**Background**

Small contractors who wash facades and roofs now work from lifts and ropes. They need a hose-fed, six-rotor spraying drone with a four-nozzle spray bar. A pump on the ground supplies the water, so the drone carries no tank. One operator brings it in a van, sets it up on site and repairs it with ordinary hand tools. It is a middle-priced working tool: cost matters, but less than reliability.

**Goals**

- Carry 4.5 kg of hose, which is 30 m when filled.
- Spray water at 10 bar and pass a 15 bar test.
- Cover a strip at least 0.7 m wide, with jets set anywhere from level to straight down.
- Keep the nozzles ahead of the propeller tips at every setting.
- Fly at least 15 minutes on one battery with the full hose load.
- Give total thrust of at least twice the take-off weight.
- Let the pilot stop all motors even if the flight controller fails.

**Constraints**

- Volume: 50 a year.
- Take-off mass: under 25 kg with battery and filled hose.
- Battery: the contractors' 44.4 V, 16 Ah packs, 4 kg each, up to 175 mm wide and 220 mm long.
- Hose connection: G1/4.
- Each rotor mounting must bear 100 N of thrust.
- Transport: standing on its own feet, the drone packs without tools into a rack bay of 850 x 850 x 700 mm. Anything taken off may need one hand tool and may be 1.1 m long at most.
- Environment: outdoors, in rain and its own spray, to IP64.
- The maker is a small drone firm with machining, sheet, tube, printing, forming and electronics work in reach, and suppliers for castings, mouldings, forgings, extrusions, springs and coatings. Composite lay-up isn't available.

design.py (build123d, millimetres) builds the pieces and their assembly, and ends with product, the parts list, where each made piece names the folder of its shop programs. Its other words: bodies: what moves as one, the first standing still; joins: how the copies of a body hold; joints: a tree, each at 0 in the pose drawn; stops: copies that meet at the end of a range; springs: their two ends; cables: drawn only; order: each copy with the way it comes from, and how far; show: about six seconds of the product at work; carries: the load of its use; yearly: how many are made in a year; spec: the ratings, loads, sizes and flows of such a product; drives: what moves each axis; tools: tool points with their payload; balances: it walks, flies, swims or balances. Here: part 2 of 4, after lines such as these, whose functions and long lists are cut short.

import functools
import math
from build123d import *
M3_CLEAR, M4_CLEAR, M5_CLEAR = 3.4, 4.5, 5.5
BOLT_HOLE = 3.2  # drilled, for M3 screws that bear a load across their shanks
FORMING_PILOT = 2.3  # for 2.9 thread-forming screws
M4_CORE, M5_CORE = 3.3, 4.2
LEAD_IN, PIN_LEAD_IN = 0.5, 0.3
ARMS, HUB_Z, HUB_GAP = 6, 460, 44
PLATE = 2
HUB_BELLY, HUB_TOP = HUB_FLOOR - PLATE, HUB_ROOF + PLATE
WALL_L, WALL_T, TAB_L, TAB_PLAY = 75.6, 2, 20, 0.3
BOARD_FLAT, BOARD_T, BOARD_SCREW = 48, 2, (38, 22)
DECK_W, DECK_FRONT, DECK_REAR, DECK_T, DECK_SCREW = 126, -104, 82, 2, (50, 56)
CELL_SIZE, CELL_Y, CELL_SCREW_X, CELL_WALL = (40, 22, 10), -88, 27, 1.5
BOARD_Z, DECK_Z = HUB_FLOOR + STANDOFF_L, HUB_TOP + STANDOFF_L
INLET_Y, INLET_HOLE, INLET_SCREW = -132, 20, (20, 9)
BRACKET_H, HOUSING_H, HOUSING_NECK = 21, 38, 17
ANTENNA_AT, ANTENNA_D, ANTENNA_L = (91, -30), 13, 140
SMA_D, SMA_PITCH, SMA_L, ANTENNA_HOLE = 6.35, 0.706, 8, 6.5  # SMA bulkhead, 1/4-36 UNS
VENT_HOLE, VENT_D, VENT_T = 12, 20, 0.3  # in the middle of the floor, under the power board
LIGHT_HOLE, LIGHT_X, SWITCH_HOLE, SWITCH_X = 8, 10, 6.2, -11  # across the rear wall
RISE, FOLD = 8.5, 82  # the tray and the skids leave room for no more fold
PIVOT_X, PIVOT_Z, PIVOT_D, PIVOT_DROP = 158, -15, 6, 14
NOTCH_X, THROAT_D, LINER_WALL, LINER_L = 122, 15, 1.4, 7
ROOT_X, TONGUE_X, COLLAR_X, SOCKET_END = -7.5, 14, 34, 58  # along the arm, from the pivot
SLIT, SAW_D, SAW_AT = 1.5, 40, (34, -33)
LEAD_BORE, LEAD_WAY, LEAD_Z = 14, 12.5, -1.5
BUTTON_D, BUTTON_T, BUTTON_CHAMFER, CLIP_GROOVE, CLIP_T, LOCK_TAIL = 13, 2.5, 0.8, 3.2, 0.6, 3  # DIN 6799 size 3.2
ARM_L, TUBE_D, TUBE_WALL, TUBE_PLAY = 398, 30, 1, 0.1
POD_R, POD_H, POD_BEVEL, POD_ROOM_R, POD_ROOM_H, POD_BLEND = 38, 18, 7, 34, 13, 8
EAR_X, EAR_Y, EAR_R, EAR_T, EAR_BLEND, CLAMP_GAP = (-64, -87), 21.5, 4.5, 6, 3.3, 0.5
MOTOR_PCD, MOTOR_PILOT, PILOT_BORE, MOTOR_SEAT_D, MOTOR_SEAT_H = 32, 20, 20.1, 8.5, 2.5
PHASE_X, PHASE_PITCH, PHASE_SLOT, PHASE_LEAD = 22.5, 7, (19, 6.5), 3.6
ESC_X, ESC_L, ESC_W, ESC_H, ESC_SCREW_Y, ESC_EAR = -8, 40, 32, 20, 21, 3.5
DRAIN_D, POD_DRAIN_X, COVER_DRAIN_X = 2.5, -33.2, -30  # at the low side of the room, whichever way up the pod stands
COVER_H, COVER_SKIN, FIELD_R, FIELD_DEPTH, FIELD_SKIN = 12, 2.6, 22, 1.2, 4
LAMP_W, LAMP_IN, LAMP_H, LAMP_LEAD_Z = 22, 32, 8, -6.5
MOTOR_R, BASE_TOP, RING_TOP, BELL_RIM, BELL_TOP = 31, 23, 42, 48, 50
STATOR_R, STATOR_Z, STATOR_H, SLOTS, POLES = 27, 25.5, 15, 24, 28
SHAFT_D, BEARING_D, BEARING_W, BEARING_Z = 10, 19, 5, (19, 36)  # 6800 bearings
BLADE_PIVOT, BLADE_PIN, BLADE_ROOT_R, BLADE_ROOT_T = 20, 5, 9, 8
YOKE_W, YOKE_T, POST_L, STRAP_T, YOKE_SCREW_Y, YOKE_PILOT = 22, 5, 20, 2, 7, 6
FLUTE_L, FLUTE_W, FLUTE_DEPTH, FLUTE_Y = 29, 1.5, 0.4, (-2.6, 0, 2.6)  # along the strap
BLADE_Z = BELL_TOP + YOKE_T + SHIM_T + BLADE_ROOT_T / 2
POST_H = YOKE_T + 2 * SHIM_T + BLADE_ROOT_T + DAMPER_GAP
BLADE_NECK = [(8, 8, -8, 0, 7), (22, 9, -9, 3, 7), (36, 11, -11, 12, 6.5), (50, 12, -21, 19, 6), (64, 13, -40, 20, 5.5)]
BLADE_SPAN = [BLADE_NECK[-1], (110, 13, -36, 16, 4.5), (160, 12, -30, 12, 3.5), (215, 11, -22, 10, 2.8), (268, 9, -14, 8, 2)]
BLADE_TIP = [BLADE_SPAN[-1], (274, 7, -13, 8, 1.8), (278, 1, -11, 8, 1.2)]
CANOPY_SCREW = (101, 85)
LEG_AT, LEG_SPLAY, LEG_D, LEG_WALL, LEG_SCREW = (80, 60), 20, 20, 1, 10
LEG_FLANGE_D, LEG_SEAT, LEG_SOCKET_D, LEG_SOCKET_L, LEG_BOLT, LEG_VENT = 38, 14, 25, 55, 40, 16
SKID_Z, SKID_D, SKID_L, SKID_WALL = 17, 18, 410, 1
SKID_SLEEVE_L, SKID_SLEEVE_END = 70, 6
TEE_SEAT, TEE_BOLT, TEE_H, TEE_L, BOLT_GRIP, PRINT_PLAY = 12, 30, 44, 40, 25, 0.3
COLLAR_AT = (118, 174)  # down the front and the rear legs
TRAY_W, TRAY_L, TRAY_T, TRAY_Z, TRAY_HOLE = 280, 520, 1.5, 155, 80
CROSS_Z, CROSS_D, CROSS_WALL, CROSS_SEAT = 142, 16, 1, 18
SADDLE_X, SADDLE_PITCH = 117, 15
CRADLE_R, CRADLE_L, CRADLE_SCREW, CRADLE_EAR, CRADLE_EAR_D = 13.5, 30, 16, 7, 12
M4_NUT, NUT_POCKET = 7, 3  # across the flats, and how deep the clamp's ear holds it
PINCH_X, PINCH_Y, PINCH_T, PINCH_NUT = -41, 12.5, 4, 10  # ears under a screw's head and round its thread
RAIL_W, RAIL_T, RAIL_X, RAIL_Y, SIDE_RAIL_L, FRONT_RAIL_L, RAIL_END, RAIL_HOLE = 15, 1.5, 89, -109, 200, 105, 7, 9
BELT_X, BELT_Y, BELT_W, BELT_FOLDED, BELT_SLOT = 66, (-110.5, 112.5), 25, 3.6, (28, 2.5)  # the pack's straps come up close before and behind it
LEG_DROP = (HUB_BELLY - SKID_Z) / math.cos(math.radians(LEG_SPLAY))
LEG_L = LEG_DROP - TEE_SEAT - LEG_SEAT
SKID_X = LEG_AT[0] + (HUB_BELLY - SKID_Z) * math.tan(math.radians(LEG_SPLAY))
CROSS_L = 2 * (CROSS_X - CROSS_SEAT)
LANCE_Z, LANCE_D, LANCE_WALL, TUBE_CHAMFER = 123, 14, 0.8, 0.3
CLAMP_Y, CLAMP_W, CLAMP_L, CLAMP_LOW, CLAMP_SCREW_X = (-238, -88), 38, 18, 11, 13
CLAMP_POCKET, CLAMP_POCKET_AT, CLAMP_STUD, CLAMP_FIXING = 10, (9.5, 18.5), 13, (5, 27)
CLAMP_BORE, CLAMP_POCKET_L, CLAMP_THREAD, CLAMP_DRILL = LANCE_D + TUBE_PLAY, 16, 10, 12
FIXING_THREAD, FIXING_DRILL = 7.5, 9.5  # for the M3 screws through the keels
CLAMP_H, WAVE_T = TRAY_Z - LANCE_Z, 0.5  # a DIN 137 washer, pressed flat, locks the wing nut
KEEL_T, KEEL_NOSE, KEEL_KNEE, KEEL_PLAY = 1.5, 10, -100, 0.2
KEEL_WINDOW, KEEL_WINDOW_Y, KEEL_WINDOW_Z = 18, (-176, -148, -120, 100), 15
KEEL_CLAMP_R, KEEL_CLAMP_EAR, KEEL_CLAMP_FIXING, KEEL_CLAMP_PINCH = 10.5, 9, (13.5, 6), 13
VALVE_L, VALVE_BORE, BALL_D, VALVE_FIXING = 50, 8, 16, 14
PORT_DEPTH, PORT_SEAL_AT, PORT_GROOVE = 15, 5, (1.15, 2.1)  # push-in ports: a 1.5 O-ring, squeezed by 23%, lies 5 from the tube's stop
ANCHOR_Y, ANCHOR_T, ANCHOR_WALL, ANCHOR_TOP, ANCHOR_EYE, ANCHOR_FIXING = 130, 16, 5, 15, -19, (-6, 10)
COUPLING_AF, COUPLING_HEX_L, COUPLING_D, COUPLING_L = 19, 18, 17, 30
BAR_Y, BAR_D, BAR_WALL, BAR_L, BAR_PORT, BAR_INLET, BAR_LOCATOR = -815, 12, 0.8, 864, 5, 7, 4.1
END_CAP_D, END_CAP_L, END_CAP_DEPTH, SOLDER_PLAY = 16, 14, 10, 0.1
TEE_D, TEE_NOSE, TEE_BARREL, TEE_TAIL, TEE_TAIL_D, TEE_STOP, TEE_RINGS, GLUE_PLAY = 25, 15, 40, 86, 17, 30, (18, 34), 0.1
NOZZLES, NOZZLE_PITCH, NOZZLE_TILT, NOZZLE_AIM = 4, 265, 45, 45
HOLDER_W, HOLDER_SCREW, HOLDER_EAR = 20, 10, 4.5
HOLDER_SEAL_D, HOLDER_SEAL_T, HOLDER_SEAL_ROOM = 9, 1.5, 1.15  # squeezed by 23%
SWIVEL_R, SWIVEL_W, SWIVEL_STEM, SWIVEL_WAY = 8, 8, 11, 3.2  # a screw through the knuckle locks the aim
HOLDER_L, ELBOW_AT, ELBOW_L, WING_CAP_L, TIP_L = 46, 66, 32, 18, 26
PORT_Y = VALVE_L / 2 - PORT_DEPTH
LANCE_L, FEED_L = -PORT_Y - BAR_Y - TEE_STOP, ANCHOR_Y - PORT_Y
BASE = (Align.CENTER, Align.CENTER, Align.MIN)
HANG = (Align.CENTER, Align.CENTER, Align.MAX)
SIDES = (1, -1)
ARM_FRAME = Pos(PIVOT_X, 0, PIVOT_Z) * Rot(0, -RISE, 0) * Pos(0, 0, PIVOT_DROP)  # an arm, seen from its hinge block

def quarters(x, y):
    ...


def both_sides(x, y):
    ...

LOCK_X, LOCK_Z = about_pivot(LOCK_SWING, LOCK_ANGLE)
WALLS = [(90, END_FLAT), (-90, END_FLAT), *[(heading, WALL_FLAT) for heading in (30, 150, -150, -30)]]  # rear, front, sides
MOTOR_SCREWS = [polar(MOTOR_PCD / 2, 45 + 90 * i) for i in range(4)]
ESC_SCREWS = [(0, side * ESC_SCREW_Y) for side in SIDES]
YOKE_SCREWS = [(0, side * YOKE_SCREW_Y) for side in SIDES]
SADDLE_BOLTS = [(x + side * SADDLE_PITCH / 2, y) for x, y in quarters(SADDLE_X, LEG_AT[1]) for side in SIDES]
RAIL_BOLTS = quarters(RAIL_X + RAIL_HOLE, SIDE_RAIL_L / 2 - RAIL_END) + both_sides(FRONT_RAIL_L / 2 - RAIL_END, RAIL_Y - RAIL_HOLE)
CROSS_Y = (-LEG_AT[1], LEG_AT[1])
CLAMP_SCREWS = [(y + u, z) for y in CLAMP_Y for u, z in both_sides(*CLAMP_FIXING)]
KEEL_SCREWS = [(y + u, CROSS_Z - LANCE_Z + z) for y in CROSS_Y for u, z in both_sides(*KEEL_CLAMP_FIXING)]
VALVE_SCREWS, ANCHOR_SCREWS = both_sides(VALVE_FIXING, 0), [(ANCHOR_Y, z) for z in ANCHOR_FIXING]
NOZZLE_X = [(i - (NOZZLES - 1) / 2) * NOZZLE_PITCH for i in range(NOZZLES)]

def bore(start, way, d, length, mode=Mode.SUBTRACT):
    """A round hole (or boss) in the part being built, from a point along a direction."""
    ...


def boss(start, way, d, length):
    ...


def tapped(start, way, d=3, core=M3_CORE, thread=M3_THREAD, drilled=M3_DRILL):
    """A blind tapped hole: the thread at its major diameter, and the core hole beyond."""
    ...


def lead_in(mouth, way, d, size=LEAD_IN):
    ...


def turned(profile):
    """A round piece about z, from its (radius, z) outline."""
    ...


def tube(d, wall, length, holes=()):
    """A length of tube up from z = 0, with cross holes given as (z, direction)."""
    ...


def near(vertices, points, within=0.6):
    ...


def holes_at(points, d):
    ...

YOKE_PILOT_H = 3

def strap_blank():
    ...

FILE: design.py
def make_propeller_strap():
    with BuildPart() as part:
        add(strap_blank())
        with BuildSketch(Plane.XY.offset(STRAP_T)):
            with Locations(*[(0, y) for y in FLUTE_Y]):
                SlotOverall(FLUTE_L, FLUTE_W)
        extrude(amount=-FLUTE_DEPTH, mode=Mode.SUBTRACT)
    return part.part


# ---------------------------------------------------------------- Landing gear and tray
LEG_LEAN = Rot(0, -LEG_SPLAY, 0)  # a right-hand leg runs down its own -z


def make_leg_socket():
    """Built along the leg; its top is cut to lie flat under the hub."""
    level = LEG_LEAN.inverse()
    with BuildPart() as part:
        boss((0, 0, -LEG_SEAT), (0, 0, 1), LEG_FLANGE_D, 2 * LEG_SEAT)
        boss((0, 0, -LEG_SOCKET_L), (0, 0, 1), LEG_SOCKET_D, LEG_SOCKET_L)
        chamfer(part.edges().group_by(Axis.Z)[0], LEAD_IN)
        split(bisect_by=Plane(level), keep=Keep.BOTTOM)
        bore((0, 0, -LEG_SEAT), (0, 0, -1), LEG_D + TUBE_PLAY, LEG_SOCKET_L)
        lead_in((0, 0, -LEG_SOCKET_L), (0, 0, 1), LEG_D + TUBE_PLAY)
        bore((0, 0, -LEG_SEAT), (0, 0, 1), LEG_VENT, 2 * LEG_SEAT)
        bore((0, -LEG_D, -LEG_BOLT), (0, 1, 0), BOLT_HOLE, 2 * LEG_D)
        for x, y in quarters(LEG_SCREW, LEG_SCREW):
            tapped((level * Pos(x, y, 0)).position, -Plane(level).z_dir)
    return part.part


LEG_HOLES = [(TEE_BOLT - TEE_SEAT, (0, 1, 0)), (LEG_L + LEG_SEAT - LEG_BOLT, (0, 1, 0))]
SKID_HOLES = [(SKID_L / 2 + side * LEG_AT[1], (1, 0, 0)) for side in SIDES]
CROSS_HOLES = [(CROSS_L / 2 + x, (0, 1, 0)) for x, y in SADDLE_BOLTS if y > 0]


def make_leg():
    return tube(LEG_D, LEG_WALL, LEG_L, LEG_HOLES)


def make_skid():
    return tube(SKID_D, SKID_WALL, SKID_L, SKID_HOLES)


def make_cross_tube():
    return tube(CROSS_D, CROSS_WALL, CROSS_L, CROSS_HOLES)


def make_skid_tee():
    with BuildPart() as part:
        boss((0, -TEE_L / 2, 0), (0, 1, 0), SKID_D + 6, TEE_L)
        with Locations((0, 0, 0)):
            Cone(SKID_D / 2 + 2, LEG_D / 2 + 2.8, TEE_SEAT + 2, align=BASE)
        boss((0, 0, TEE_SEAT + 2), (0, 0, 1), LEG_D + 5.6, TEE_H - TEE_SEAT - 2)
        boss((-BOLT_GRIP / 2, 0, 0), (1, 0, 0), 8, BOLT_GRIP)
        boss((0, -BOLT_GRIP / 2, TEE_BOLT), (0, 1, 0), 8, BOLT_GRIP)
        bore((0, -TEE_L / 2, 0), (0, 1, 0), SKID_D + PRINT_PLAY, TEE_L)
        bore((0, 0, TEE_SEAT), (0, 0, 1), LEG_D + PRINT_PLAY, TEE_H)
        lead_in((0, 0, TEE_H), (0, 0, -1), LEG_D + PRINT_PLAY)
        for side in SIDES:
            lead_in((0, side * TEE_L / 2, 0), (0, -side, 0), SKID_D + PRINT_PLAY)
        bore((-BOLT_GRIP / 2, 0, 0), (1, 0, 0), M3_CLEAR, BOLT_GRIP)
        bore((0, -BOLT_GRIP / 2, TEE_BOLT), (0, 1, 0), M3_CLEAR, BOLT_GRIP)
        for side in SIDES:  # seats for the head and the nut
            bore((0, side * BOLT_GRIP / 2, TEE_BOLT), (0, side, 0), 10, 2)
    return part.part


def make_skid_sleeve():
    """Foam rubber, pushed on to the skid's end, which lies at z = 0."""
    depth = SKID_SLEEVE_L - SKID_SLEEVE_END
    with BuildPart() as part:
        with Locations((0, 0, -depth)):
            Cone(SKID_Z, SKID_Z - 0.8, SKID_SLEEVE_L, align=BASE)
        fillet(part.edges().group_by(Axis.Z)[-1], 8)
        fillet(part.edges().group_by(Axis.Z)[0], 3)
        bore((0, 0, 0), (0, 0, -1), SKID_D - 1.6, depth)
    return part.part


def half_cradle(ear=CRADLE_EAR):
    """Half of a clamp round a leg, on the +x side, with two ears."""
    with BuildPart() as part:
        Cylinder(CRADLE_R, CRADLE_L)
        with BuildSketch(Plane.YZ):
            SlotCenterToCenter(2 * CRADLE_SCREW, CRADLE_EAR_D)
        extrude(amount=ear)
        split(bisect_by=Plane.YZ.offset(CLAMP_GAP), keep=Keep.TOP)
    return part.part


def cradle_holes():
    bore((0, 0, -CRADLE_L), (0, 0, 1), LEG_D, 2 * CRADLE_L)
    for side in SIDES:
        bore((-CRADLE_R, side * CRADLE_SCREW, 0), (1, 0, 0), M4_CLEAR, 2 * CRADLE_R)


def make_tray_cap():
    with BuildPart() as part:
        add(half_cradle())
        cradle_holes()
    return part.part


def make_tray_clamp():
    """Built along the leg; its socket for the cross tube lies level."""
    level = LEG_LEAN.inverse()
    with BuildPart() as socket:
        boss((-8, 0, 0), (-1, 0, 0), CROSS_D + 6, -PINCH_X - 3.5)
        with BuildSketch(Plane.XY.offset(PINCH_T)):
            with Locations((PINCH_X, 0)):
                SlotCenterToCenter(2 * PINCH_Y, 8, rotation=90)
        extrude(amount=-PINCH_T - PINCH_NUT)
        with Locations((PINCH_X + 16, 0, 0)):
            Box(30, 40, 2 * CLAMP_GAP, align=(Align.MAX, Align.CENTER, Align.CENTER), mode=Mode.SUBTRACT)
        for side in SIDES:
            bore((PINCH_X, side * PINCH_Y, 0), (0, 0, 1), 3.2, PINCH_T)
            bore((PINCH_X, side * PINCH_Y, PINCH_T), (0, 0, 1), 6, 10)
            bore((PINCH_X, side * PINCH_Y, 0), (0, 0, -1), FORMING_PILOT, PINCH_NUT)
        bore((-CROSS_SEAT, 0, 0), (-1, 0, 0), CROSS_D, 40)
        lead_in((PINCH_X - 4.5, 0, 0), (1, 0, 0), CROSS_D)
    with BuildPart() as part:
        add(half_cradle(CRADLE_EAR + NUT_POCKET), rotation=(0, 0, 180))
        add(level * socket.part)
        cradle_holes()
        with BuildSketch(Plane.YZ.offset(-CRADLE_EAR)):
            with Locations(*both_sides(CRADLE_SCREW, 0)):
                RegularPolygon((M4_NUT + PRINT_PLAY) / 2, 6, major_radius=False, rotation=90)
        extrude(amount=-NUT_POCKET, mode=Mode.SUBTRACT)
    return part.part


def make_saddle():
    top = TRAY_Z - CROSS_Z
    with BuildPart() as part:
        with Locations((0, 0, top)):
            Box(SADDLE_PITCH + 12, CROSS_D + 6, BOLT_GRIP - TRAY_T, align=HANG)
        fillet(part.edges().filter_by(Axis.X).group_by(Axis.Z)[0], 7)
        bore((-20, 0, 0), (1, 0, 0), CROSS_D + PRINT_PLAY, 40)
        for side in SIDES:
            lead_in((side * (SADDLE_PITCH / 2 + 6), 0, 0), (-side, 0, 0), CROSS_D + PRINT_PLAY)
            bore((side * SADDLE_PITCH / 2, 0, top), (0, 0, -1), M3_CLEAR, BOLT_GRIP)
    return part.part


COLLAR_EAR, COLLAR_LEAD = 17, (0, 14.5)


def make_leg_collar():
    """A slit collar for accessories, with an eye for a lead."""
    with BuildPart() as part:
        with BuildSketch():
            Circle(LEG_D / 2 + 2.5)
            with Locations(COLLAR_LEAD):
                Circle(4)
        extrude(amount=7, both=True)
        with BuildSketch(Plane.XZ.offset(PINCH_T)):
            with Locations((COLLAR_EAR / 2 + 2, 0)):
                SlotCenterToCenter(COLLAR_EAR - 4, 11)
        extrude(amount=-PINCH_T - PINCH_NUT)
        Hole(LEG_D / 2)
        with Locations((0, 0, 0)):
            Box(30, 2 * CLAMP_GAP, 20, align=(Align.MIN, Align.CENTER, Align.CENTER), mode=Mode.SUBTRACT)
        bore((*COLLAR_LEAD, -8), (0, 0, 1), 4.5, 16)
        bore((COLLAR_EAR, 0, 0), (0, -1, 0), 3.2, PINCH_T)
        bore((COLLAR_EAR, 0, 0), (0, 1, 0), FORMING_PILOT, PINCH_NUT)
    return part.part


def make_tray():
    with BuildPart() as part:
        with BuildSketch():
            SlotOverall(TRAY_L, TRAY_W, rotation=90)
            Circle(TRAY_HOLE / 2, mode=Mode.SUBTRACT)
            holes_at(SADDLE_BOLTS + RAIL_BOLTS, M3_CLEAR)  # all outside the pack's bed
            holes_at([(0, CLAMP_Y[0])], M5_CLEAR)
            with Locations(*[place for y in BELT_Y for place in both_sides(BELT_X, y)]):
                SlotOverall(*BELT_SLOT, mode=Mode.SUBTRACT)
        extrude(amount=TRAY_T)
    return part.part


def rail(length):
    """An angle along x; the battery bears on its back, at y = 0."""
    with BuildPart() as part:
        with BuildSketch(Plane.YZ):
            Polygon((0, 0), (RAIL_W, 0), (RAIL_W, RAIL_T), (RAIL_T, RAIL_T), (RAIL_T, RAIL_W), (0, RAIL_W), align=None)
        extrude(amount=length / 2, both=True)
        for x, y in both_sides(length / 2 - RAIL_END, RAIL_HOLE):
            bore((x, y, 0), (0, 0, 1), M3_CLEAR, RAIL_T)
    return part.part


def make_side_rail():
    return rail(SIDE_RAIL_L)


def make_front_rail():
    return rail(FRONT_RAIL_L)


# ---------------------------------------------------------------- Lance and spray bar
def make_keel():
    """Flat; x runs aft and y up from the lance's axis."""
    nose, tail = CLAMP_Y[0] - CLAMP_L / 2, ANCHOR_Y + ANCHOR_T / 2
    with BuildPart() as part:
        with BuildSketch() as outline:
            Polygon((nose, CLAMP_H), (nose, KEEL_NOSE), (KEEL_KNEE, -CLAMP_LOW), (tail, -CLAMP_LOW), (tail, CLAMP_H), align=None)
            fillet(outline.vertices(), 3)
            holes_at([(y, CROSS_Z - LANCE_Z) for y in CROSS_Y], CROSS_D + KEEL_PLAY)
            holes_at([(y, KEEL_WINDOW_Z) for y in KEEL_WINDOW_Y], KEEL_WINDOW)
            holes_at(CLAMP_SCREWS + KEEL_SCREWS + VALVE_SCREWS + ANCHOR_SCREWS, M3_CLEAR)
        extrude(amount=KEEL_T)
    return part.part


def make_keel_clamp():
    """A slit sleeve on a cross tube, between the keels."""
    reach, height = KEEL_CLAMP_FIXING
    with BuildPart() as part:
        boss((-CLAMP_W / 2, 0, 0), (1, 0, 0), 2 * KEEL_CLAMP_R, CLAMP_W)
        with BuildSketch(Plane.YZ.offset(CLAMP_W / 2), Plane.YZ.offset(KEEL_CLAMP_EAR - CLAMP_W / 2)):
            with Locations((0, height)):
                SlotCenterToCenter(2 * reach, 8)
        extrude(amount=-KEEL_CLAMP_EAR)
        with BuildSketch(Plane.XY.offset(-PINCH_T)):
            with Locations((0, KEEL_CLAMP_PINCH / 2)):
                SlotCenterToCenter(KEEL_CLAMP_PINCH, 9, rotation=90)
        extrude(amount=PINCH_T + PINCH_NUT)
        Box(CLAMP_W, 2 * reach, 2 * CLAMP_GAP, align=(Align.CENTER, Align.MIN, Align.CENTER), mode=Mode.SUBTRACT)
        bore((-CLAMP_W / 2, 0, 0), (1, 0, 0), CROSS_D, CLAMP_W)
        bore((0, KEEL_CLAMP_PINCH, 0), (0, 0, -1), 3.2, PINCH_T)
        bore((0, KEEL_CLAMP_PINCH, 0), (0, 0, 1), FORMING_PILOT, PINCH_NUT)
        for side in SIDES:
            lead_in((side * CLAMP_W / 2, 0, 0), (-side, 0, 0), CROSS_D)
            for y, z in both_sides(reach, height):
                bore((side * CLAMP_W / 2, y, z), (-side, 0, 0), FORMING_PILOT, KEEL_CLAMP_EAR)
    return part.part


def clamp_section():
    with BuildSketch() as section:
        with Locations((0, (CLAMP_H - CLAMP_LOW) / 2)):
            RectangleRounded(CLAMP_W, CLAMP_H + CLAMP_LOW, 2)
    return section.sketch


def make_lance_clamp():
    with BuildPart() as part:
        with BuildSketch(Plane.XZ):
            add(clamp_section())
        extrude(amount=CLAMP_L / 2, both=True)
        bore((0, -CLAMP_L / 2, 0), (0, 1, 0), CLAMP_BORE, CLAMP_L)
        for side in SIDES:
            lead_in((0, side * CLAMP_L / 2, 0), (0, -side, 0), CLAMP_BORE)
        for x, z in both_sides(*CLAMP_POCKET_AT):
            bore((x, CLAMP_L / 2, z), (0, -1, 0), CLAMP_POCKET, CLAMP_POCKET_L)
        Box(CLAMP_W, CLAMP_L, SLIT, align=(Align.MIN, Align.CENTER, Align.CENTER), mode=Mode.SUBTRACT)
        bore((CLAMP_SCREW_X, 0, 0), (0, 0, -1), M4_CLEAR, CLAMP_LOW)
        tapped((CLAMP_SCREW_X, 0, 0), (0, 0, 1), 4, M4_CORE, CLAMP_THREAD, CLAMP_DRILL)
        tapped((0, 0, CLAMP_H), (0, 0, -1), 5, M5_CORE, CLAMP_STUD, CLAMP_STUD + 3)
        for side in SIDES:
            for y, z in both_sides(*CLAMP_FIXING):
                tapped((side * CLAMP_W / 2, y, z), (-side, 0, 0), thread=FIXING_THREAD, drilled=FIXING_DRILL)
    return part.part


def plug_in_tube(d, wall, length):
    """Its plain, chamfered ends go into push-in ports."""
    with BuildPart() as part:
        add(tube(d, wall, length))
        chamfer(part.edges().filter_by(GeomType.CIRCLE).group_by(SortBy.RADIUS)[-1], TUBE_CHAMFER)
    return part.part


def make_lance():
    return plug_in_tube(LANCE_D, LANCE_WALL, LANCE_L)


def make_feed_tube():
    return plug_in_tube(BAR_D, BAR_WALL, FEED_L)


BAR_HOLES = [(BAR_L / 2 + x, -1, BAR_PORT) for x in NOZZLE_X] + [(BAR_L / 2, 1, BAR_INLET), (BAR_L / 2, -1, BAR_LOCATOR)]


def make_spray_bar():
    with BuildPart() as part:
        add(tube(BAR_D, BAR_WALL, BAR_L))
        for z, side, d in BAR_HOLES:
            bore((0, 0, z), (0, side, 0), d, BAR_D)
    return part.part


TEE_DOME, TEE_RING_W, TEE_RING_D = 8, 2, 23.6


def make_bar_tee():
    """Built along the lance, which comes in from +z; the bar crosses at the origin."""
    with BuildPart() as part:
        boss((0, 0, -TEE_NOSE), (0, 0, 1), TEE_D, TEE_NOSE + TEE_BARREL)
        fillet(part.edges().group_by(Axis.Z)[0], TEE_DOME)
        with Locations((0, 0, TEE_BARREL)):
            Cone(TEE_D / 2, TEE_TAIL_D / 2, TEE_TAIL - TEE_BARREL, align=BASE)
        for z in TEE_RINGS:
            with BuildSketch(Plane.XY.offset(z)):
                Circle(TEE_D)
                Circle(TEE_RING_D / 2, mode=Mode.SUBTRACT)
            extrude(amount=TEE_RING_W, mode=Mode.SUBTRACT)
        bore((0, 0, TEE_STOP), (0, 0, 1), LANCE_D + GLUE_PLAY, TEE_TAIL)
        bore((0, 0, 0), (0, 0, 1), VALVE_BORE, TEE_STOP)
        bore((-TEE_D, 0, 0), (1, 0, 0), BAR_D + GLUE_PLAY, 2 * TEE_D)
        bore((0, 0, 0), (0, 0, -1), 4, TEE_NOSE)  # its screw, set in the same epoxy, lines up the bar's inlet and ports
    return part.part


def make_end_cap():
    """Its mouth lies at z = 0, and it closes toward +z."""
    with BuildPart() as part:
        Cylinder(END_CAP_D / 2, END_CAP_L, align=BASE)
        chamfer(part.edges().filter_by(GeomType.CIRCLE), LEAD_IN)
        bore((0, 0, 0), (0, 0, 1), BAR_D + SOLDER_PLAY, END_CAP_DEPTH)
    return part.part


def make_hose_anchor():
    """Keys the coupling's hexagon against the hose's twist and a spanner; the hose's strain relief hooks into the eye below."""
    with BuildPart() as part:
        with BuildSketch(Plane.XZ):
            with Locations((0, ANCHOR_TOP)):
                RectangleRounded(CLAMP_W, ANCHOR_TOP + CLAMP_LOW + 1, 2, align=(Align.CENTER, Align.MAX))
            with Locations((0, ANCHOR_EYE / 2)):
                SlotCenterToCenter(-ANCHOR_EYE, 20, rotation=90)
            holes_at([(0, 0)], COUPLING_D + PRINT_PLAY)
            holes_at([(0, ANCHOR_EYE)], 10)
        extrude(amount=ANCHOR_T / 2, both=True)
        with BuildSketch(Plane.XZ.offset(ANCHOR_T / 2)):
            RegularPolygon((COUPLING_AF + PRINT_PLAY) / 2, 6, major_radius=False)
        extrude(amount=ANCHOR_WALL - ANCHOR_T, mode=Mode.SUBTRACT)
        lead_in((0, ANCHOR_T / 2 - ANCHOR_WALL, 0), (0, 1, 0), COUPLING_D + PRINT_PLAY)
        for side in SIDES:
            for z in ANCHOR_FIXING:
                bore((side * CLAMP_W / 2, 0, z), (-side, 0, 0), FORMING_PILOT, 9)
    return part.part


# ---------------------------------------------------------------- Bought: motor and propeller
MOTOR_HUB_R, YOKE_RING_R, COIL_R, TOOTH_W = 12, 18, (19.5, 25), 2


def make_motor_base():
    with BuildPart() as part:
        add(turned([(7.5, POD_H - 1.5), (MOTOR_PILOT / 2, POD_H - 1.5), (MOTOR_PILOT / 2, POD_H), (MOTOR_R, POD_H), (MOTOR_R, BASE_TOP), (MOTOR_R - 1.5, BASE_TOP), (MOTOR_R - 1.5, POD_H + 2), (19, POD_H + 2), (19, STATOR_Z),
                    (MOTOR_HUB_R, STATOR_Z), (MOTOR_HUB_R, BEARING_Z[1] + BEARING_W), (BEARING_D / 2, BEARING_Z[1] + BEARING_W), (BEARING_D / 2, BEARING_Z[1]),
                    (8, BEARING_Z[1]), (8, BEARING_Z[0] + BEARING_W), (BEARING_D / 2, BEARING_Z[0] + BEARING_W), (BEARING_D / 2, BEARING_Z[0]), (7.5, BEARING_Z[0] - 0.5)]))
        for x, y in MOTOR_SCREWS:
            bore((x, y, POD_H), (0, 0, 1), 4, STATOR_Z - POD_H)
    return part.part


def make_motor_stator():
    with BuildPart() as part:
        with BuildSketch(Plane.XY.offset(STATOR_Z)):
            Circle(YOKE_RING_R)
            with PolarLocations(STATOR_R - 1, SLOTS):
                Rectangle(10, TOOTH_W, align=(Align.MAX, Align.CENTER))
                Rectangle(1.6, 5.2)
            Circle(MOTOR_HUB_R, mode=Mode.SUBTRACT)
            with PolarLocations((MOTOR_HUB_R + YOKE_RING_R) / 2 - 0.5, 12):
                RectangleRounded(2.8, 5.5, 1, mode=Mode.SUBTRACT)
        extrude(amount=STATOR_H)
    return part.part


def make_motor_winding():
    """A coil on each tooth, joined by the ring of links on top."""
    with BuildPart() as coil:
        with BuildSketch(Plane.YZ.offset(COIL_R[0])):
            with Locations((0, STATOR_Z + STATOR_H / 2)):
                RectangleRounded(4.8, STATOR_H + 3.6, 1.5)
                Rectangle(TOOTH_W, STATOR_H, mode=Mode.SUBTRACT)
        extrude(amount=COIL_R[1] - COIL_R[0])
    with BuildPart() as part:
        with BuildSketch(Plane.XY.offset(STATOR_Z + STATOR_H + 0.3)):
            Circle(COIL_R[0] + 1)
            Circle(COIL_R[0] - 2, mode=Mode.SUBTRACT)
        extrude(amount=1.2)
        with PolarLocations(0, SLOTS):
            add(coil.part)
    return part.part


def make_motor_magnet_ring():
    with BuildPart() as part:
        with BuildSketch(Plane.XY.offset(BASE_TOP + 0.5)):
            Circle(MOTOR_R)
            Circle(MOTOR_R - 1.8, mode=Mode.SUBTRACT)
        extrude(amount=RING_TOP - BASE_TOP - 0.5)
        with BuildSketch(Plane.XY.offset(STATOR_Z)):
            with PolarLocations(STATOR_R + 0.4, POLES):
                Rectangle(2.2, 4.8, align=(Align.MIN, Align.CENTER))
        extrude(amount=STATOR_H)
    return part.part


def make_motor_bell():
    """The cap with its shaft, and the collar that retains the shaft below the bearings."""
    low, high, shaft = BEARING_Z[0], BEARING_Z[1] + BEARING_W, SHAFT_D / 2 - 0.02
    with BuildPart() as part:
        add(turned([(0, low - 2), (6.3, low - 2), (6.3, low - 0.05), (shaft, low - 0.05), (shaft, high + 0.05), (6.3, high + 0.05), (6.3, RING_TOP + 1), (MOTOR_R - 2, RING_TOP + 1),
                    (MOTOR_R - 2, RING_TOP), (MOTOR_R, RING_TOP), (MOTOR_R, RING_TOP + 2.6), (MOTOR_R - 0.6, RING_TOP + 3), (MOTOR_R, RING_TOP + 3.4), (MOTOR_R, BELL_RIM - 1), (MOTOR_R - 2, BELL_RIM),
                    (13, BELL_TOP), (YOKE_PILOT / 2 - 0.02, BELL_TOP), (YOKE_PILOT / 2 - 0.02, BELL_TOP + YOKE_PILOT_H), (0, BELL_TOP + YOKE_PILOT_H)]))
        for x, y in YOKE_SCREWS:
            bore((x, y, BELL_TOP), (0, 0, -1), 3, 6.5)
    return part.part


def make_motor_bearing():
    with BuildPart() as part:
        add(tube(BEARING_D, (BEARING_D - SHAFT_D) / 2, BEARING_W))
        for z in (0, BEARING_W - 0.3):
            add(Pos(0, 0, z) * tube(16.4, 1.7, 0.3), mode=Mode.SUBTRACT)
    return part.part

def aerofoil(station, lead, trail, pitch, thickness):
    """A cambered section across the blade, which runs along +x and leads with +y."""
    slope = math.tan(math.radians(pitch))
    camber = min(pitch, 10) * 0.003 * (lead - trail)

    def point(t, side):
        y = lead + (trail - lead) * t
        half = 5 * thickness * (0.297 * t ** 0.5 - 0.126 * t - 0.352 * t ** 2 + 0.284 * t ** 3 - 0.101 * t ** 4) + 0.25 * t
        return Vector(station, y, y * slope + camber * 4 * t * (1 - t) + side * half)

    steps = (0.02, 0.1, 0.3, 0.6, 1)
    skin = [point(t, 1) for t in steps[::-1]] + [point(0, 0)] + [point(t, -1) for t in steps]
    return Face(Wire([Edge.make_spline(skin, parameters=[0, 4, 7, 9, 10, 10.6, 11.2, 12.2, 14.2, 17.2, 21.2]), Edge.make_line(skin[-1], skin[0])]))


@functools.cache
def make_blade_ccw():
    with BuildPart() as part:
        for stations in (BLADE_NECK, BLADE_SPAN, BLADE_TIP):
            loft([aerofoil(*row) for row in stations])
        with BuildSketch():
            Circle(BLADE_ROOT_R)
            Rectangle(16, 2 * BLADE_ROOT_R, align=(Align.MIN, Align.CENTER))
            Circle(BLADE_PIN / 2 + 0.05, mode=Mode.SUBTRACT)
        extrude(amount=BLADE_ROOT_T / 2, both=True)
    return part.part


def make_blade_cw():
    return mirror(make_blade_ccw(), Plane.XZ)


SHOULDER_L, SHOULDER_THREAD = POST_H - YOKE_T + STRAP_T, 4.8


def make_blade_screw():
    with BuildPart() as part:
        add(turned([(0, 2.5), (3.8, 2.5), (4.5, 1.8), (4.5, 0), (BLADE_PIN / 2, 0), (BLADE_PIN / 2, -SHOULDER_L), (2, -SHOULDER_L), (2, -SHOULDER_L - SHOULDER_THREAD), (0, -SHOULDER_L - SHOULDER_THREAD)]))
        hex_socket(2.5, 3, 2)
    return part.part


ESC_STEP_Z, TERMINAL_X, TERMINAL_D, TERMINAL_H = 1, 6, 5, 4


def make_speed_controller():
    """Potted, on an aluminium base that lies against the pod's floor. The phase leads' screw terminals stand on a step that faces the cover."""
    with BuildPart() as part:
        with BuildSketch(Plane.XY.offset(POD_ROOM_H)):
            with Locations((ESC_X, 0)):
                RectangleRounded(ESC_L, ESC_W, 6)
        extrude(amount=-ESC_H)
        with BuildSketch(Plane.XY.offset(POD_ROOM_H)):
            SlotCenterToCenter(2 * ESC_SCREW_Y, 9, rotation=90)
            holes_at(ESC_SCREWS, M3_CLEAR)
        extrude(amount=-ESC_EAR)
        with Locations((0, 0, ESC_STEP_Z)):
            Box(ESC_L, ESC_W, ESC_H, align=(Align.MIN, Align.CENTER, Align.MAX), mode=Mode.SUBTRACT)
        for i in (-1, 0, 1):
            boss((TERMINAL_X, i * PHASE_PITCH, ESC_STEP_Z), (0, 0, -1), TERMINAL_D, TERMINAL_H)
        with Locations(*[(-4 - 5 * i, 0, POD_ROOM_H - ESC_H) for i in range(5)]):
            Box(2.5, ESC_W, 2.5, align=BASE, mode=Mode.SUBTRACT)
    return part.part


def make_drain_plug():  # shuts the drain that faces the sky
    r = DRAIN_D / 2 + 0.15
    return turned([(0, -COVER_SKIN), (r - 0.3, -COVER_SKIN), (r, 0.5 - COVER_SKIN), (r, 0), (2, 0), (2, 0.6), (1.2, 1.2), (0, 1.2)])


def make_pod_lamp():
    with BuildPart() as part:
        with BuildSketch(Plane.XY.offset(-COVER_H - 1.5)):
            Circle(POD_R + 0.5)
            with Locations((LAMP_IN, 0)):
                Rectangle(10, LAMP_W, align=(Align.MIN, Align.CENTER), mode=Mode.INTERSECT)
        extrude(amount=LAMP_H + 1.5)
        fillet(part.edges().group_by(Axis.Z)[0], 1.2)
    return part.part


# ---------------------------------------------------------------- Bought: electrics
FC_SIZE, POWER_SIZE, RADIO_SIZE = (44, 66, 18), (26, 50, 14), (26, 44, 12)
MODULE_X, GNSS_Y, GNSS_D, GNSS_H = 47, 62, 40, 13
STOP_SIZE, STOP_Y = (72, 28, 13), -59
XT60, SOCKET_IN, PLUG_L = (15.6, 8.2), 33, 12


PORT, PORT_H = (9, 5.5), 1.5
FC_PORTS = dict(power=(-14, -8), radio=(14, -8), satellite=(0, 26), throttle=(14, -26), light=(-14, 20), valve=(14, 6))
POWER_PORTS = dict(stop=(0, -18), controller=(0, -6), valve=(0, 6), board=(0, 18))
RADIO_PORTS = dict(antenna=(0, -15), controller=(0, 0))
STOP_PORTS = dict(antenna=(-29, -8), power=(-14, -8), cell=(0, -8), controller=(14, -8), switch=(29, -8),
                  **{f"arm {k}": (10.5 * (i - 2.5), 1) for i, k in enumerate((5, 4, 3, 2, 1, 6))})


def module(size, ports):
    """A cased unit, with a keyed socket on top at each of the ports."""
    with BuildPart() as part:
        with BuildSketch():
            RectangleRounded(size[0], size[1], 3)
        extrude(amount=size[2])
        chamfer(part.edges().group_by(Axis.Z)[-1], 1.5)
        with BuildSketch(Plane.XY.offset(size[2])) as sockets:
            with Locations(*ports):
                Rectangle(*PORT)
            chamfer(near(sockets.vertices(), [(x + PORT[0] / 2, y + PORT[1] / 2) for x, y in ports]), 1.5)
        extrude(amount=PORT_H)
    return part.part


def make_flight_controller():
    return module(FC_SIZE, list(FC_PORTS.values()))


def make_power_module():
    return module(POWER_SIZE, list(POWER_PORTS.values()))


def make_radio_receiver():
    return module(RADIO_SIZE, list(RADIO_PORTS.values()))


def make_backup_cell():
    return module(CELL_SIZE, [(0, 0)])


def make_satellite_receiver():
    with BuildPart() as part:
        Cylinder(GNSS_D / 2, GNSS_H, align=BASE)
        fillet(part.edges().group_by(Axis.Z)[-1], 4)
    return part.part


def make_termination_unit():
    return module(STOP_SIZE, list(STOP_PORTS.values()))


SWITCH_BUSH, SWITCH_PITCH, SWITCH_BUSH_L, SWITCH_LUGS, SWITCH_PIVOT, SWITCH_THROW = 6, 0.75, 7, -15, 6, 24


def make_cell_switch():
    """A miniature toggle; its shoulder lies at z = 0."""
    with BuildPart() as part:
        Box(13, 8, 10, align=HANG)
        with Locations((0, 0, SWITCH_LUGS)):
            Box(10, 0.8, 6, align=BASE)
        Cylinder(SWITCH_BUSH / 2, SWITCH_BUSH_L, align=BASE)
        with Locations((0, 0, SWITCH_PIVOT)):
            Sphere(2.03, mode=Mode.SUBTRACT)
    return part.part


def make_switch_lever():
    with BuildPart() as part:
        Sphere(2)
        Cone(1, 1.3, 8, align=BASE)
        fillet(part.edges().group_by(Axis.Z)[-1], 0.8)
    return part.part


def make_battery_strap():
    """Bonded under the tray by its middle. While the pack is off."""
    length = BELT_Y[1] - BELT_Y[0] - BELT_SLOT[1]
    with BuildPart() as part:
        with BuildSketch(Plane.YZ):
            with Locations((sum(BELT_Y) / 2, -BELT_FOLDED / 2)):
                SlotOverall(length, BELT_FOLDED)
                for side in SIDES:
                    with Locations((side * BELT_FOLDED, side * BELT_FOLDED / 6)):
                        Rectangle(length, 0.2, mode=Mode.SUBTRACT)
        extrude(amount=BELT_W / 2, both=True)
    return part.part


def keyed_section(grow=0):
    """The outline of an XT60 connector; its two cut corners mark pin 1, the minus pole."""
    with BuildSketch() as section:
        Rectangle(XT60[0] + 2 * grow, XT60[1] + 2 * grow)
        chamfer(section.vertices().group_by(Axis.X)[0], 2.2 + 0.6 * grow)
    return section.sketch


def make_arm_socket_xt60():
    with BuildPart() as part:
        with BuildSketch(Plane.YZ.offset(SOCKET_IN)):
            add(keyed_section())
        extrude(amount=BOARD_FLAT - SOCKET_IN)
        with BuildSketch(Plane.YZ.offset(BOARD_FLAT)):
            add(keyed_section(-1.1))
        extrude(amount=-7, mode=Mode.SUBTRACT)
    return part.part


def make_arm_plug():
    with BuildPart() as part:
        with BuildSketch(Plane.YZ.offset(BOARD_FLAT)):
            add(keyed_section())
        extrude(amount=PLUG_L)
        with BuildSketch(Plane.YZ.offset(BOARD_FLAT)):
            add(keyed_section(-1.08))
        extrude(amount=-7)
    return part.part


SOCKET_L = 32


def make_battery_socket():
    with BuildPart() as part:
        Cylinder(9, SOCKET_L, align=HANG)
        fillet(part.edges().group_by(Axis.Z)[0], 2.5)
        for x, d in ((-3.6, 5.5), (3.8, 4.5)):
            bore((x, 0, -SOCKET_L), (0, 0, 1), d, 14)
    return part.part


def grommet(hole, inside):
    """Its groove grips a hub plate, which lies from z = 0 up."""
    r, lip = hole / 2, hole / 2 + 1.5
    return turned([(inside / 2, -1.5), (lip, -1.5), (lip, 0), (r, 0), (r, PLATE), (lip, PLATE), (lip, PLATE + 1.5), (inside / 2, PLATE + 1.5)])


def make_hub_vent():
    """Its mesh lets the sealed hub breathe and the barometer read the outside air, and keeps spray and dust out."""
    with BuildPart() as part:
        Cylinder(VENT_D / 2, VENT_T, align=BASE)
    return part.part


def make_lead_bush():
    """The leads slide in it as the arm folds; its flange lies on the floor of the tube's seat."""
    r, way, length = LEAD_BORE / 2 + 0.02, LEAD_WAY / 2, TONGUE_X - ROOT_X
    return turned([(way, 0.5 - length), (way + 0.4, -length), (r, -length), (r, 0), (r + 2, 0), (r + 2, 1), (way + 0.5, 1), (way, 0.5)])


def make_throat_liner():
    """Keeps the leads off the throat's edge as the arm folds. It is cut aslant, to butt on the hinge seal."""
    with BuildPart() as part:
        with BuildSketch(Plane.YZ.offset(-LINER_L)):
            Circle((THROAT_D - GLUE_PLAY) / 2)
            Circle((THROAT_D - GLUE_PLAY) / 2 - LINER_WALL, mode=Mode.SUBTRACT)
        extrude(amount=2 * LINER_L)
        split(bisect_by=Plane(Rot(0, RISE, 0) * Plane.YZ.location), keep=Keep.TOP)
    return part.part


def make_antenna():
    with BuildPart() as part:
        with Locations((0, 0, -ANTENNA_L)):
            Cone(ANTENNA_D / 2 - 0.5, ANTENNA_D / 2, ANTENNA_L, align=BASE)
        fillet(part.edges().group_by(Axis.Z)[0], 2)
        boss((0, 0, 0), (0, 0, 1), SMA_D, SMA_L)
    return part.part


PANEL_NUT_T = 2


def panel_nut(d):
    with BuildPart() as part:
        with BuildSketch():
            RegularPolygon(8 / 2, 6, major_radius=False)
            Circle(d / 2, mode=Mode.SUBTRACT)
        extrude(amount=PANEL_NUT_T)
    return part.part


def make_status_light():
    return turned([(0, -WALL_T - 4), (LIGHT_HOLE / 2 - 0.05, -WALL_T - 4), (LIGHT_HOLE / 2 - 0.05, 0), (9, 0), (9, 2), (6, 4), (0, 5)])


def make_canopy_knob():
    with BuildPart() as part:
        Cylinder(4.5, 4, align=BASE)
        chamfer(part.edges().group_by(Axis.Z)[-1], 0.8)
        with PolarLocations(4.7, 10):
            Cylinder(0.6, 4, align=BASE, mode=Mode.SUBTRACT)
        boss((0, 0, 0), (0, 0, -1), 3, 6)
    return part.part


# ---------------------------------------------------------------- Bought: wet parts
ACTUATOR_W, ACTUATOR_H, VALVE_H, VALVE_SOCKET_Z, COLLET_L, G_QUARTER = 30, 30, 24, -27, 3, 13.157


def push_in_port(stop, way, d):
    """A plain bore up to a tube's stop, with a groove for its O-ring. The collet's teeth aren't drawn."""
    depth, width = PORT_GROOVE
    bore(stop, way, d + TUBE_PLAY, PORT_DEPTH + COLLET_L)
    bore(Vector(stop) + Vector(way) * (PORT_SEAL_AT - width / 2), way, d + 2 * depth, width)


def make_valve_body():
    with BuildPart() as part:
        Box(CLAMP_W, VALVE_L, VALVE_H)
        fillet(part.edges().filter_by(Axis.Y), 5)
        with Locations((0, -4, -VALVE_H / 2)):
            Box(ACTUATOR_W, VALVE_L - 10, ACTUATOR_H, align=HANG)
        with Locations((0, 0, VALVE_SOCKET_Z)):  # a socket on each side, for supply and signal
            Box(ACTUATOR_W + 2 * PORT_H, *PORT)
        Sphere(BALL_D / 2 + 0.03, mode=Mode.SUBTRACT)
        bore((0, 0, 0), (0, 0, -1), 5.06, VALVE_H)
        bore((0, -VALVE_L / 2, 0), (0, 1, 0), VALVE_BORE, VALVE_L)
        for side, d in zip(SIDES, (BAR_D, LANCE_D)):
            boss((0, side * VALVE_L / 2, 0), (0, side, 0), d + 5, COLLET_L)  # release ring
            push_in_port((0, side * PORT_Y, 0), (0, side, 0), d)
            for y, z in VALVE_SCREWS:
                tapped((side * CLAMP_W / 2, y, z), (-side, 0, 0), thread=FIXING_THREAD)
    return part.part


def make_valve_ball():
    with BuildPart() as part:
        Sphere(BALL_D / 2)
        boss((0, 0, 0), (0, 0, -1), 5, VALVE_H - 0.1)
        bore((-BALL_D, 0, 0), (1, 0, 0), VALVE_BORE, 2 * BALL_D)
    return part.part


def make_hose_coupling():  # G1/4 for the hose
    """The feed tube's stop lies at z = 0."""
    with BuildPart() as part:
        with BuildSketch(Plane.XY.offset(-PORT_DEPTH)):
            RegularPolygon(COUPLING_AF / 2, 6, major_radius=False)
        extrude(amount=COUPLING_HEX_L)
        boss((0, 0, -PORT_DEPTH), (0, 0, 1), COUPLING_D, COUPLING_L)
        bore((0, 0, COUPLING_L - PORT_DEPTH), (0, 0, -1), G_QUARTER, 11)
        push_in_port((0, 0, 0), (0, 0, -1), BAR_D)
        Hole(VALVE_BORE / 2)
    return part.part


SPOUT_D, SPOUT_PITCH, SPOUT_L, NOZZLE_BORE = 17.5, 1.6, 10, 6  # 11/16-16 nozzle thread
SPIGOT_D = BAR_PORT - 0.2
HOLDER_SCREWS = [(0, side * HOLDER_SCREW) for side in SIDES]


def half_saddle(radius, ear):
    """Half of a nozzle body's clamp, on the +z side of the bar, which lies along x."""
    with BuildPart() as part:
        boss((-HOLDER_W / 2, 0, 0), (1, 0, 0), 2 * radius, HOLDER_W)
        chamfer(part.edges().filter_by(GeomType.CIRCLE), 1)
        with BuildSketch():
            SlotCenterToCenter(2 * HOLDER_SCREW, 9, rotation=90)
        extrude(amount=ear)
        split(bisect_by=Plane.XY.offset(CLAMP_GAP), keep=Keep.TOP)
    return part.part


def seal_pad(d, thickness):
    """A round pad that lies curved on the bar."""
    with BuildPart() as part:
        Cylinder(BAR_D / 2 + thickness, HOLDER_W, rotation=(0, 90, 0))
        Cylinder(d / 2, BAR_D, align=BASE, mode=Mode.INTERSECT)
        bore((-HOLDER_W / 2, 0, 0), (1, 0, 0), BAR_D, HOLDER_W)
        bore((0, 0, 0), (0, 0, 1), SPIGOT_D, BAR_D)
    return part.part


def ribs(radius, low, high, count):
    """Grip ribs along the round piece being built."""
    with Locations((0, 0, low)):
        with PolarLocations(radius, count, start_angle=180 / count):
            Box(1.6, 1.4, high - low, align=BASE)


def make_nozzle_holder():
    """A saddle with a spigot in the bar's port; its spout points to +z."""
    with BuildPart() as part:
        add(half_saddle(11, PINCH_NUT))
        add(turned([(0, 4), (8.5, 4), (8.5, 12), (9.5, 13), (9.5, 20), (8.5, 21), (8.5, 23), (10.5, 25), (10.5, HOLDER_L - SPOUT_L - 1), (10, HOLDER_L - SPOUT_L),
                    (SPOUT_D / 2, HOLDER_L - SPOUT_L), (SPOUT_D / 2, HOLDER_L), (0, HOLDER_L)]))
        ribs(10.5, 26, HOLDER_L - SPOUT_L - 2, 8)
        bore((-HOLDER_W / 2, 0, 0), (1, 0, 0), BAR_D, HOLDER_W)
        add(seal_pad(HOLDER_SEAL_D + 0.8, HOLDER_SEAL_ROOM), mode=Mode.SUBTRACT)
        boss((0, 0, BAR_D / 2 - 1.5), (0, 0, 1), SPIGOT_D, 4)
        bore((0, 0, 0), (0, 0, 1), SWIVEL_WAY, HOLDER_L)
        bore((0, 0, PINCH_NUT), (0, 0, 1), NOZZLE_BORE, HOLDER_L)
        bore((0, 0, HOLDER_L), (0, 0, -1), 11, 22)
        for x, y in HOLDER_SCREWS:
            bore((x, y, 0), (0, 0, 1), FORMING_PILOT, PINCH_NUT)
    return part.part


def make_holder_cap():
    with BuildPart() as part:
        add(half_saddle(9.5, HOLDER_EAR))
        bore((-HOLDER_W / 2, 0, 0), (1, 0, 0), BAR_D, HOLDER_W)
        for x, y in HOLDER_SCREWS:
            bore((x, y, 0), (0, 0, 1), 3.2, HOLDER_EAR)
            bore((x, y, HOLDER_EAR), (0, 0, 1), 6, 10)
    return part.part


def make_holder_seal():
    return seal_pad(HOLDER_SEAL_D, HOLDER_SEAL_T)


def make_nozzle_strainer():
    with BuildPart() as part:
        add(turned([(0, -19), (4, -19), (4, -2), (5.5, -2), (5.5, 0), (3, 0), (3, -18), (0, -18)]))
        with Locations((0, 0, -10)):
            Box(2, 10, 13, mode=Mode.SUBTRACT)
            Box(10, 2, 13, mode=Mode.SUBTRACT)
    return part.part


def make_nozzle_cap():
    """A screw cap with two wings; the spout that it grips ends at z = 0."""
    with BuildPart() as part:
        with Locations((0, 0, -SPOUT_L)):
            Cylinder(12, WING_CAP_L, align=BASE)
        chamfer(part.edges().group_by(Axis.Z)[-1], 1.5)
        ribs(11.8, 1 - SPOUT_L, WING_CAP_L - SPOUT_L - 3, 8)
        with BuildSketch(Plane.XZ):
            Polygon((-11, -SPOUT_L), (11, -SPOUT_L), (18, -2), (18, 4), (11, 6), (-11, 6), (-18, 4), (-18, -2), align=None)
        extrude(amount=2.5, both=True)
        bore((0, 0, -SPOUT_L), (0, 0, 1), SPOUT_D, SPOUT_L + 4)
        Hole(6.5)
    return part.part


def make_nozzle_gasket():
    return tube(SPOUT_D, (SPOUT_D - 6) / 2, 2)


SWIVEL_Z = ELBOW_AT - HOLDER_L
ELBOW_TURN = Pos(0, 0, SWIVEL_Z) * Rot(NOZZLE_TILT, 0, 0)


def swivel_passage(side, way, length):
    """Hollows one half of the swivel, whose disc lies on that side of x = 0; its seals aren't drawn."""
    bore((0, 0, 0), (-side, 0, 0), 2 * SWIVEL_R + 0.2, SWIVEL_W)
    bore((0, 0, 0), (side, 0, 0), 3 + 2 * SWIVEL_WAY, SWIVEL_W / 2)
    bore((side * SWIVEL_STEM / 4, 0, 0), (0, 0, way), SWIVEL_WAY, SWIVEL_R + 6)
    bore((0, 0, way * length), (0, 0, -way), SWIVEL_STEM - 2, length - SWIVEL_R - 3)


def make_nozzle_elbow():
    """The swivel's fixed half, about the swivel's axis; two lugs end the aim."""
    with BuildPart() as part:
        boss((0, 0, 2 - SWIVEL_Z), (0, 0, 1), SPOUT_D, 2)
        boss((0, 0, 0), (0, 0, -1), SWIVEL_STEM, SWIVEL_Z - 4)
        boss((0, 0, 0), (-1, 0, 0), 2 * SWIVEL_R, SWIVEL_W)
        for side in SIDES:
            with Locations(Rot(NOZZLE_TILT + side * NOZZLE_AIM, 0, 0) * Pos(0, -side * SWIVEL_STEM / 2, 0)):
                Box(8, 3, SWIVEL_R + 1.5, align=(Align.CENTER, Align.MAX if side > 0 else Align.MIN, Align.MIN))
        swivel_passage(-1, -1, SWIVEL_Z - 2)
        bore((0, 0, 0), (-1, 0, 0), 3, SWIVEL_W)
    return part.part


def make_nozzle_swivel():
    """The half that turns. The jet's line crosses its axis, so the jet can't turn it."""
    with BuildPart() as part:
        boss((0, 0, 0), (0, 0, 1), SWIVEL_STEM, ELBOW_L)
        boss((0, 0, 0), (1, 0, 0), 2 * SWIVEL_R, SWIVEL_W)
        with Locations((0, 0, ELBOW_L - SPOUT_L - 4)):
            Cone(SWIVEL_STEM / 2, SPOUT_D / 2, 4, align=BASE)
        boss((0, 0, ELBOW_L - SPOUT_L), (0, 0, 1), SPOUT_D, SPOUT_L)
        swivel_passage(1, 1, ELBOW_L)
        bore((0, 0, 0), (1, 0, 0), 3.06, SWIVEL_W)
    return part.part


def make_nozzle_tip():
    with BuildPart() as part:
        add(turned([(0, 2), (SPOUT_D / 2, 2), (SPOUT_D / 2, 4), (6.4, 4), (6.4, TIP_L - 8), (5.2, TIP_L - 7), (4.8, TIP_L - 1.5), (3.4, TIP_L), (0, TIP_L)]))
        bore((0, 0, 0), (0, 0, 1), 4, TIP_L - 5)
        bore((0, 0, 0), (0, 0, 1), 1.6, TIP_L)
        with BuildSketch(Plane.YZ):  # the vee that spreads the fan
            Polygon((0, TIP_L - 3), (1.2, TIP_L), (-1.2, TIP_L), align=None)
        extrude(amount=6, both=True, mode=Mode.SUBTRACT)
    return part.part


# ---------------------------------------------------------------- Bought: standard parts
def hex_socket(top, across, depth):
    with BuildSketch(Plane.XY.offset(top)) as key:
        RegularPolygon(across / 2, 6, major_radius=False)
    extrude(key.sketch, amount=-depth, mode=Mode.SUBTRACT)


@functools.cache
def button_screw(d, length):  # ISO 7380
    with BuildPart() as part:
        with BuildSketch(Plane.XZ):
            with BuildLine():
                Polyline((0.4 * d, 0.55 * d), (0, 0.55 * d), (0, -length), (0.4 * d, -length), (d / 2, 0.12 * d - length), (d / 2, 0), (0.95 * d, 0), (0.95 * d, 0.08 * d))
                ThreePointArc((0.95 * d, 0.08 * d), (0.72 * d, 0.37 * d), (0.4 * d, 0.55 * d))
            make_face()
        revolve(axis=Axis.Z)
        hex_socket(0.55 * d, {3: 2, 4: 2.5, 5: 3}[d], 0.35 * d)
    return part.part


@functools.cache
def cap_screw(d, length):  # ISO 4762
    with BuildPart() as part:
        Cylinder({3: 5.5, 4: 7}[d] / 2, d, align=BASE)
        Cylinder(d / 2, length, align=HANG)
        hex_socket(d, {3: 2.5, 4: 3}[d], 0.55 * d)
    return part.part


@functools.cache
def forming_screw(length):  # 2.9 pan head
    with BuildPart() as part:
        add(turned([(0, 2.4), (1.8, 2.4), (2.75, 1.4), (2.75, 0), (1.45, 0), (1.45, 2.3 - length), (0.3, -length), (0, -length)]))
        with Locations((0, 0, 2.4)):
            Box(3, 0.7, 1.4, align=HANG, mode=Mode.SUBTRACT)
            Box(0.7, 3, 1.4, align=HANG, mode=Mode.SUBTRACT)
    return part.part


@functools.cache
def nut(d):  # ISO 10511
    across, body, height = {3: (5.5, 2.4, 4), 4: (7, 3.2, 5), 5: (8, 4.7, 6.2)}[d]
    with BuildPart() as part:
        with BuildSketch():
            RegularPolygon(across / 2, 6, major_radius=False)
        extrude(amount=body)
        Cylinder(0.46 * across, height, align=BASE)
        Hole(d / 2)
    return part.part


def make_wing_nut():  # DIN 315 M5
    with BuildPart() as part:
        Cone(5, 4, 6.5, align=BASE)
        with BuildSketch(Plane.XZ) as wings:
            for side in SIDES:
                Polygon(*[(side * x, z) for x, z in ((3, 2), (5, 2), (12.5, 9), (12.5, 13), (7, 13), (3, 6))][::side], align=None)
            fillet([v for v in wings.vertices() if v.Y > 8], 1.8)
        extrude(amount=1, both=True)
        Hole(2.5)
    return part.part


def make_clamp_stud():
    with BuildPart() as part:
        Cylinder(2.5, 25, align=HANG)
    return part.part


def make_insert():
    with BuildPart() as part:
        Cylinder(2, 6, align=HANG)
        Hole(1.5)
    return part.part


def make_e_clip():  # DIN 6799 size 3.2; it opens toward +x
    with BuildPart() as part:
        with BuildSketch():
            Circle(3.5)
            Circle(CLIP_GROOVE / 2, mode=Mode.SUBTRACT)
            Rectangle(6, 2.7, align=(Align.MIN, Align.CENTER), mode=Mode.SUBTRACT)
        extrude(amount=CLIP_T)
    return part.part


@functools.cache
def o_ring(inside, cord=1.5):
    with BuildPart() as part:
        Torus((inside + cord) / 2, cord / 2)
    return part.part


@functools.cache
def m5_washer(thickness, inside=5.3):
    return tube(10, (10 - inside) / 2, thickness)


# ---------------------------------------------------------------- Where everything stands
UPSIDE_DOWN = Rot(180, 0, 0)
INVERTED = [k % 2 == 0 for k in range(ARMS)]  # the right, rear-left and front-left motors hang
CORNER = [Pos(0, 0, HUB_Z) * Rot(0, 0, k * 360 / ARMS) for k in range(ARMS)]
ARM = [corner * ARM_FRAME for corner in CORNER]
POD = [arm * Pos(ARM_L, 0, 0) * Rot(180 * hangs, 0, 0) for arm, hangs in zip(ARM, INVERTED)]
ROTOR = [pod * Rot(0, 0, 90) for pod in POD]
BLADE_SET = [(-3, 3), (-2, -3), (-7, 3), (6, 2), (2, 2), (0, -1)]
BLADE = [rotor * Rot(0, 0, turn) * Pos(BLADE_PIVOT, 0, BLADE_Z) * Rot(180 * hangs, 0, 0) * Rot(0, 0, lag)
         for rotor, hangs, lags in zip(ROTOR, INVERTED, BLADE_SET) for turn, lag in zip((0, 180), lags)]
BUTTON_SIDE = [1, -1, 1, -1, -1, 1]  # each button stands on the flank that a finger reaches
LOCK = [arm * Pos(LOCK_X, 0, LOCK_Z) * Rot(-90 * side, 0, 0) for arm, side in zip(ARM, BUTTON_SIDE)]
PIVOT = [arm * Pos(0, 0, -PIVOT_DROP) * Rot(90 * side, 0, 0) for arm, side in zip(ARM, BUTTON_SIDE)]
WALL = [Pos(0, 0, HUB_Z) * Rot(0, 0, heading) * Plane.YZ.offset(flat - WALL_T).location for heading, flat in WALLS]
SWITCH = WALL[0] * Pos(SWITCH_X, 0, 0)
LEG = [Pos(x, y, HUB_BELLY) * Rot(0, 0, 180 * (x < 0)) * LEG_LEAN for x, y in quarters(*LEG_AT)]  # front right, rear right, rear left, front left
FOOT = [leg * Pos(0, 0, -LEG_DROP) for leg in LEG]
CRADLE = [leg * Pos(0, 0, (CROSS_Z - HUB_BELLY) / math.cos(math.radians(LEG_SPLAY))) for leg in LEG]
COLLAR = [leg * Pos(0, 0, -COLLAR_AT[rear]) * Rot(0, 0, 180 * (not rear)) * Rot(180 * left, 0, 0) for leg, rear, left in zip(LEG, (0, 1, 1, 0), (0, 0, 1, 1))]
SKID = [Pos(side * SKID_X, 0, SKID_Z) * Rot(0, -side * LEG_SPLAY, 0) for side in SIDES]
TO_REAR, TO_FRONT, TO_RIGHT, TO_LEFT = Rot(-90, 0, 0), Rot(90, 0, 0), Rot(0, 90, 0), Rot(0, -90, 0)  # these turn +z that way
INLET = Pos(0, INLET_Y, HUB_BELLY)
HOUSING = INLET * Pos(0, 0, -BRACKET_H)
DECK = Pos(0, 0, DECK_Z + DECK_T)
CANOPY_BLOCK = [Pos(x, y, HUB_TOP) * Rot(0, 0, turn) for (x, y), turn in zip(quarters(*CANOPY_SCREW), (0, 0, 180, 180))]
TRAY_TOP = TRAY_Z + TRAY_T
VALVE = Pos(0, 0, LANCE_Z)
KEEL_CLAMP = [Pos(0, y, CROSS_Z) for y in CROSS_Y]
BAR = Pos(0, BAR_Y, LANCE_Z)
NOZZLE = [BAR * Pos(x, 0, 0) * TO_FRONT for x in NOZZLE_X]
ELBOW = [nozzle * Pos(0, 0, HOLDER_L) for nozzle in NOZZLE]
SWIVEL = [elbow * ELBOW_TURN for elbow in ELBOW]
TIP = [swivel * Pos(0, 0, ELBOW_L) for swivel in SWIVEL]
CAP_TURNS = [(0, 90), (90, 90), (90, 0), (90, 90)]  # how each nozzle's two caps stand
NOZZLE_CAP = [place * Rot(0, 0, turn) for pair, turns in zip(zip(ELBOW, TIP), CAP_TURNS) for place, turn in zip(pair, turns)]


def at(points, z, turn=Location(), frames=(Location(),)):
    return [frame * Pos(x, y, z) * turn for frame in frames for x, y in points]


def copies(piece, places):
    return [place * piece for place in places]


def within(frames, *places):
    return [frame * place for frame in frames for place in places]


# Cross bolts: z is the bolt's axis, with the middle of the grip at the origin
LEG_BOLTS = within(LEG, Pos(0, 0, -LEG_BOLT) * TO_REAR)
TEE_BOLTS = within(FOOT, Pos(0, 0, TEE_BOLT) * TO_REAR, TO_RIGHT)
CRADLE_BOLTS = within(CRADLE, *[Pos(0, side * CRADLE_SCREW, 0) * TO_RIGHT for side in SIDES])


def through_keels(points):
    """Screws in the right keel, then in the left."""
    return [VALVE * Pos(side * (CLAMP_W / 2 + KEEL_T), y, z) * turn for side, turn in zip(SIDES, (TO_RIGHT, TO_LEFT)) for y, z in points]


def heads(bolts, grip):
    return within(bolts, Pos(0, 0, grip / 2))


def nuts(bolts, grip):
    return within(bolts, Pos(0, 0, -grip / 2) * UPSIDE_DOWN)


if __name__ == "__main__":
    m3 = lambda length, places: copies(button_screw(3, length), places)
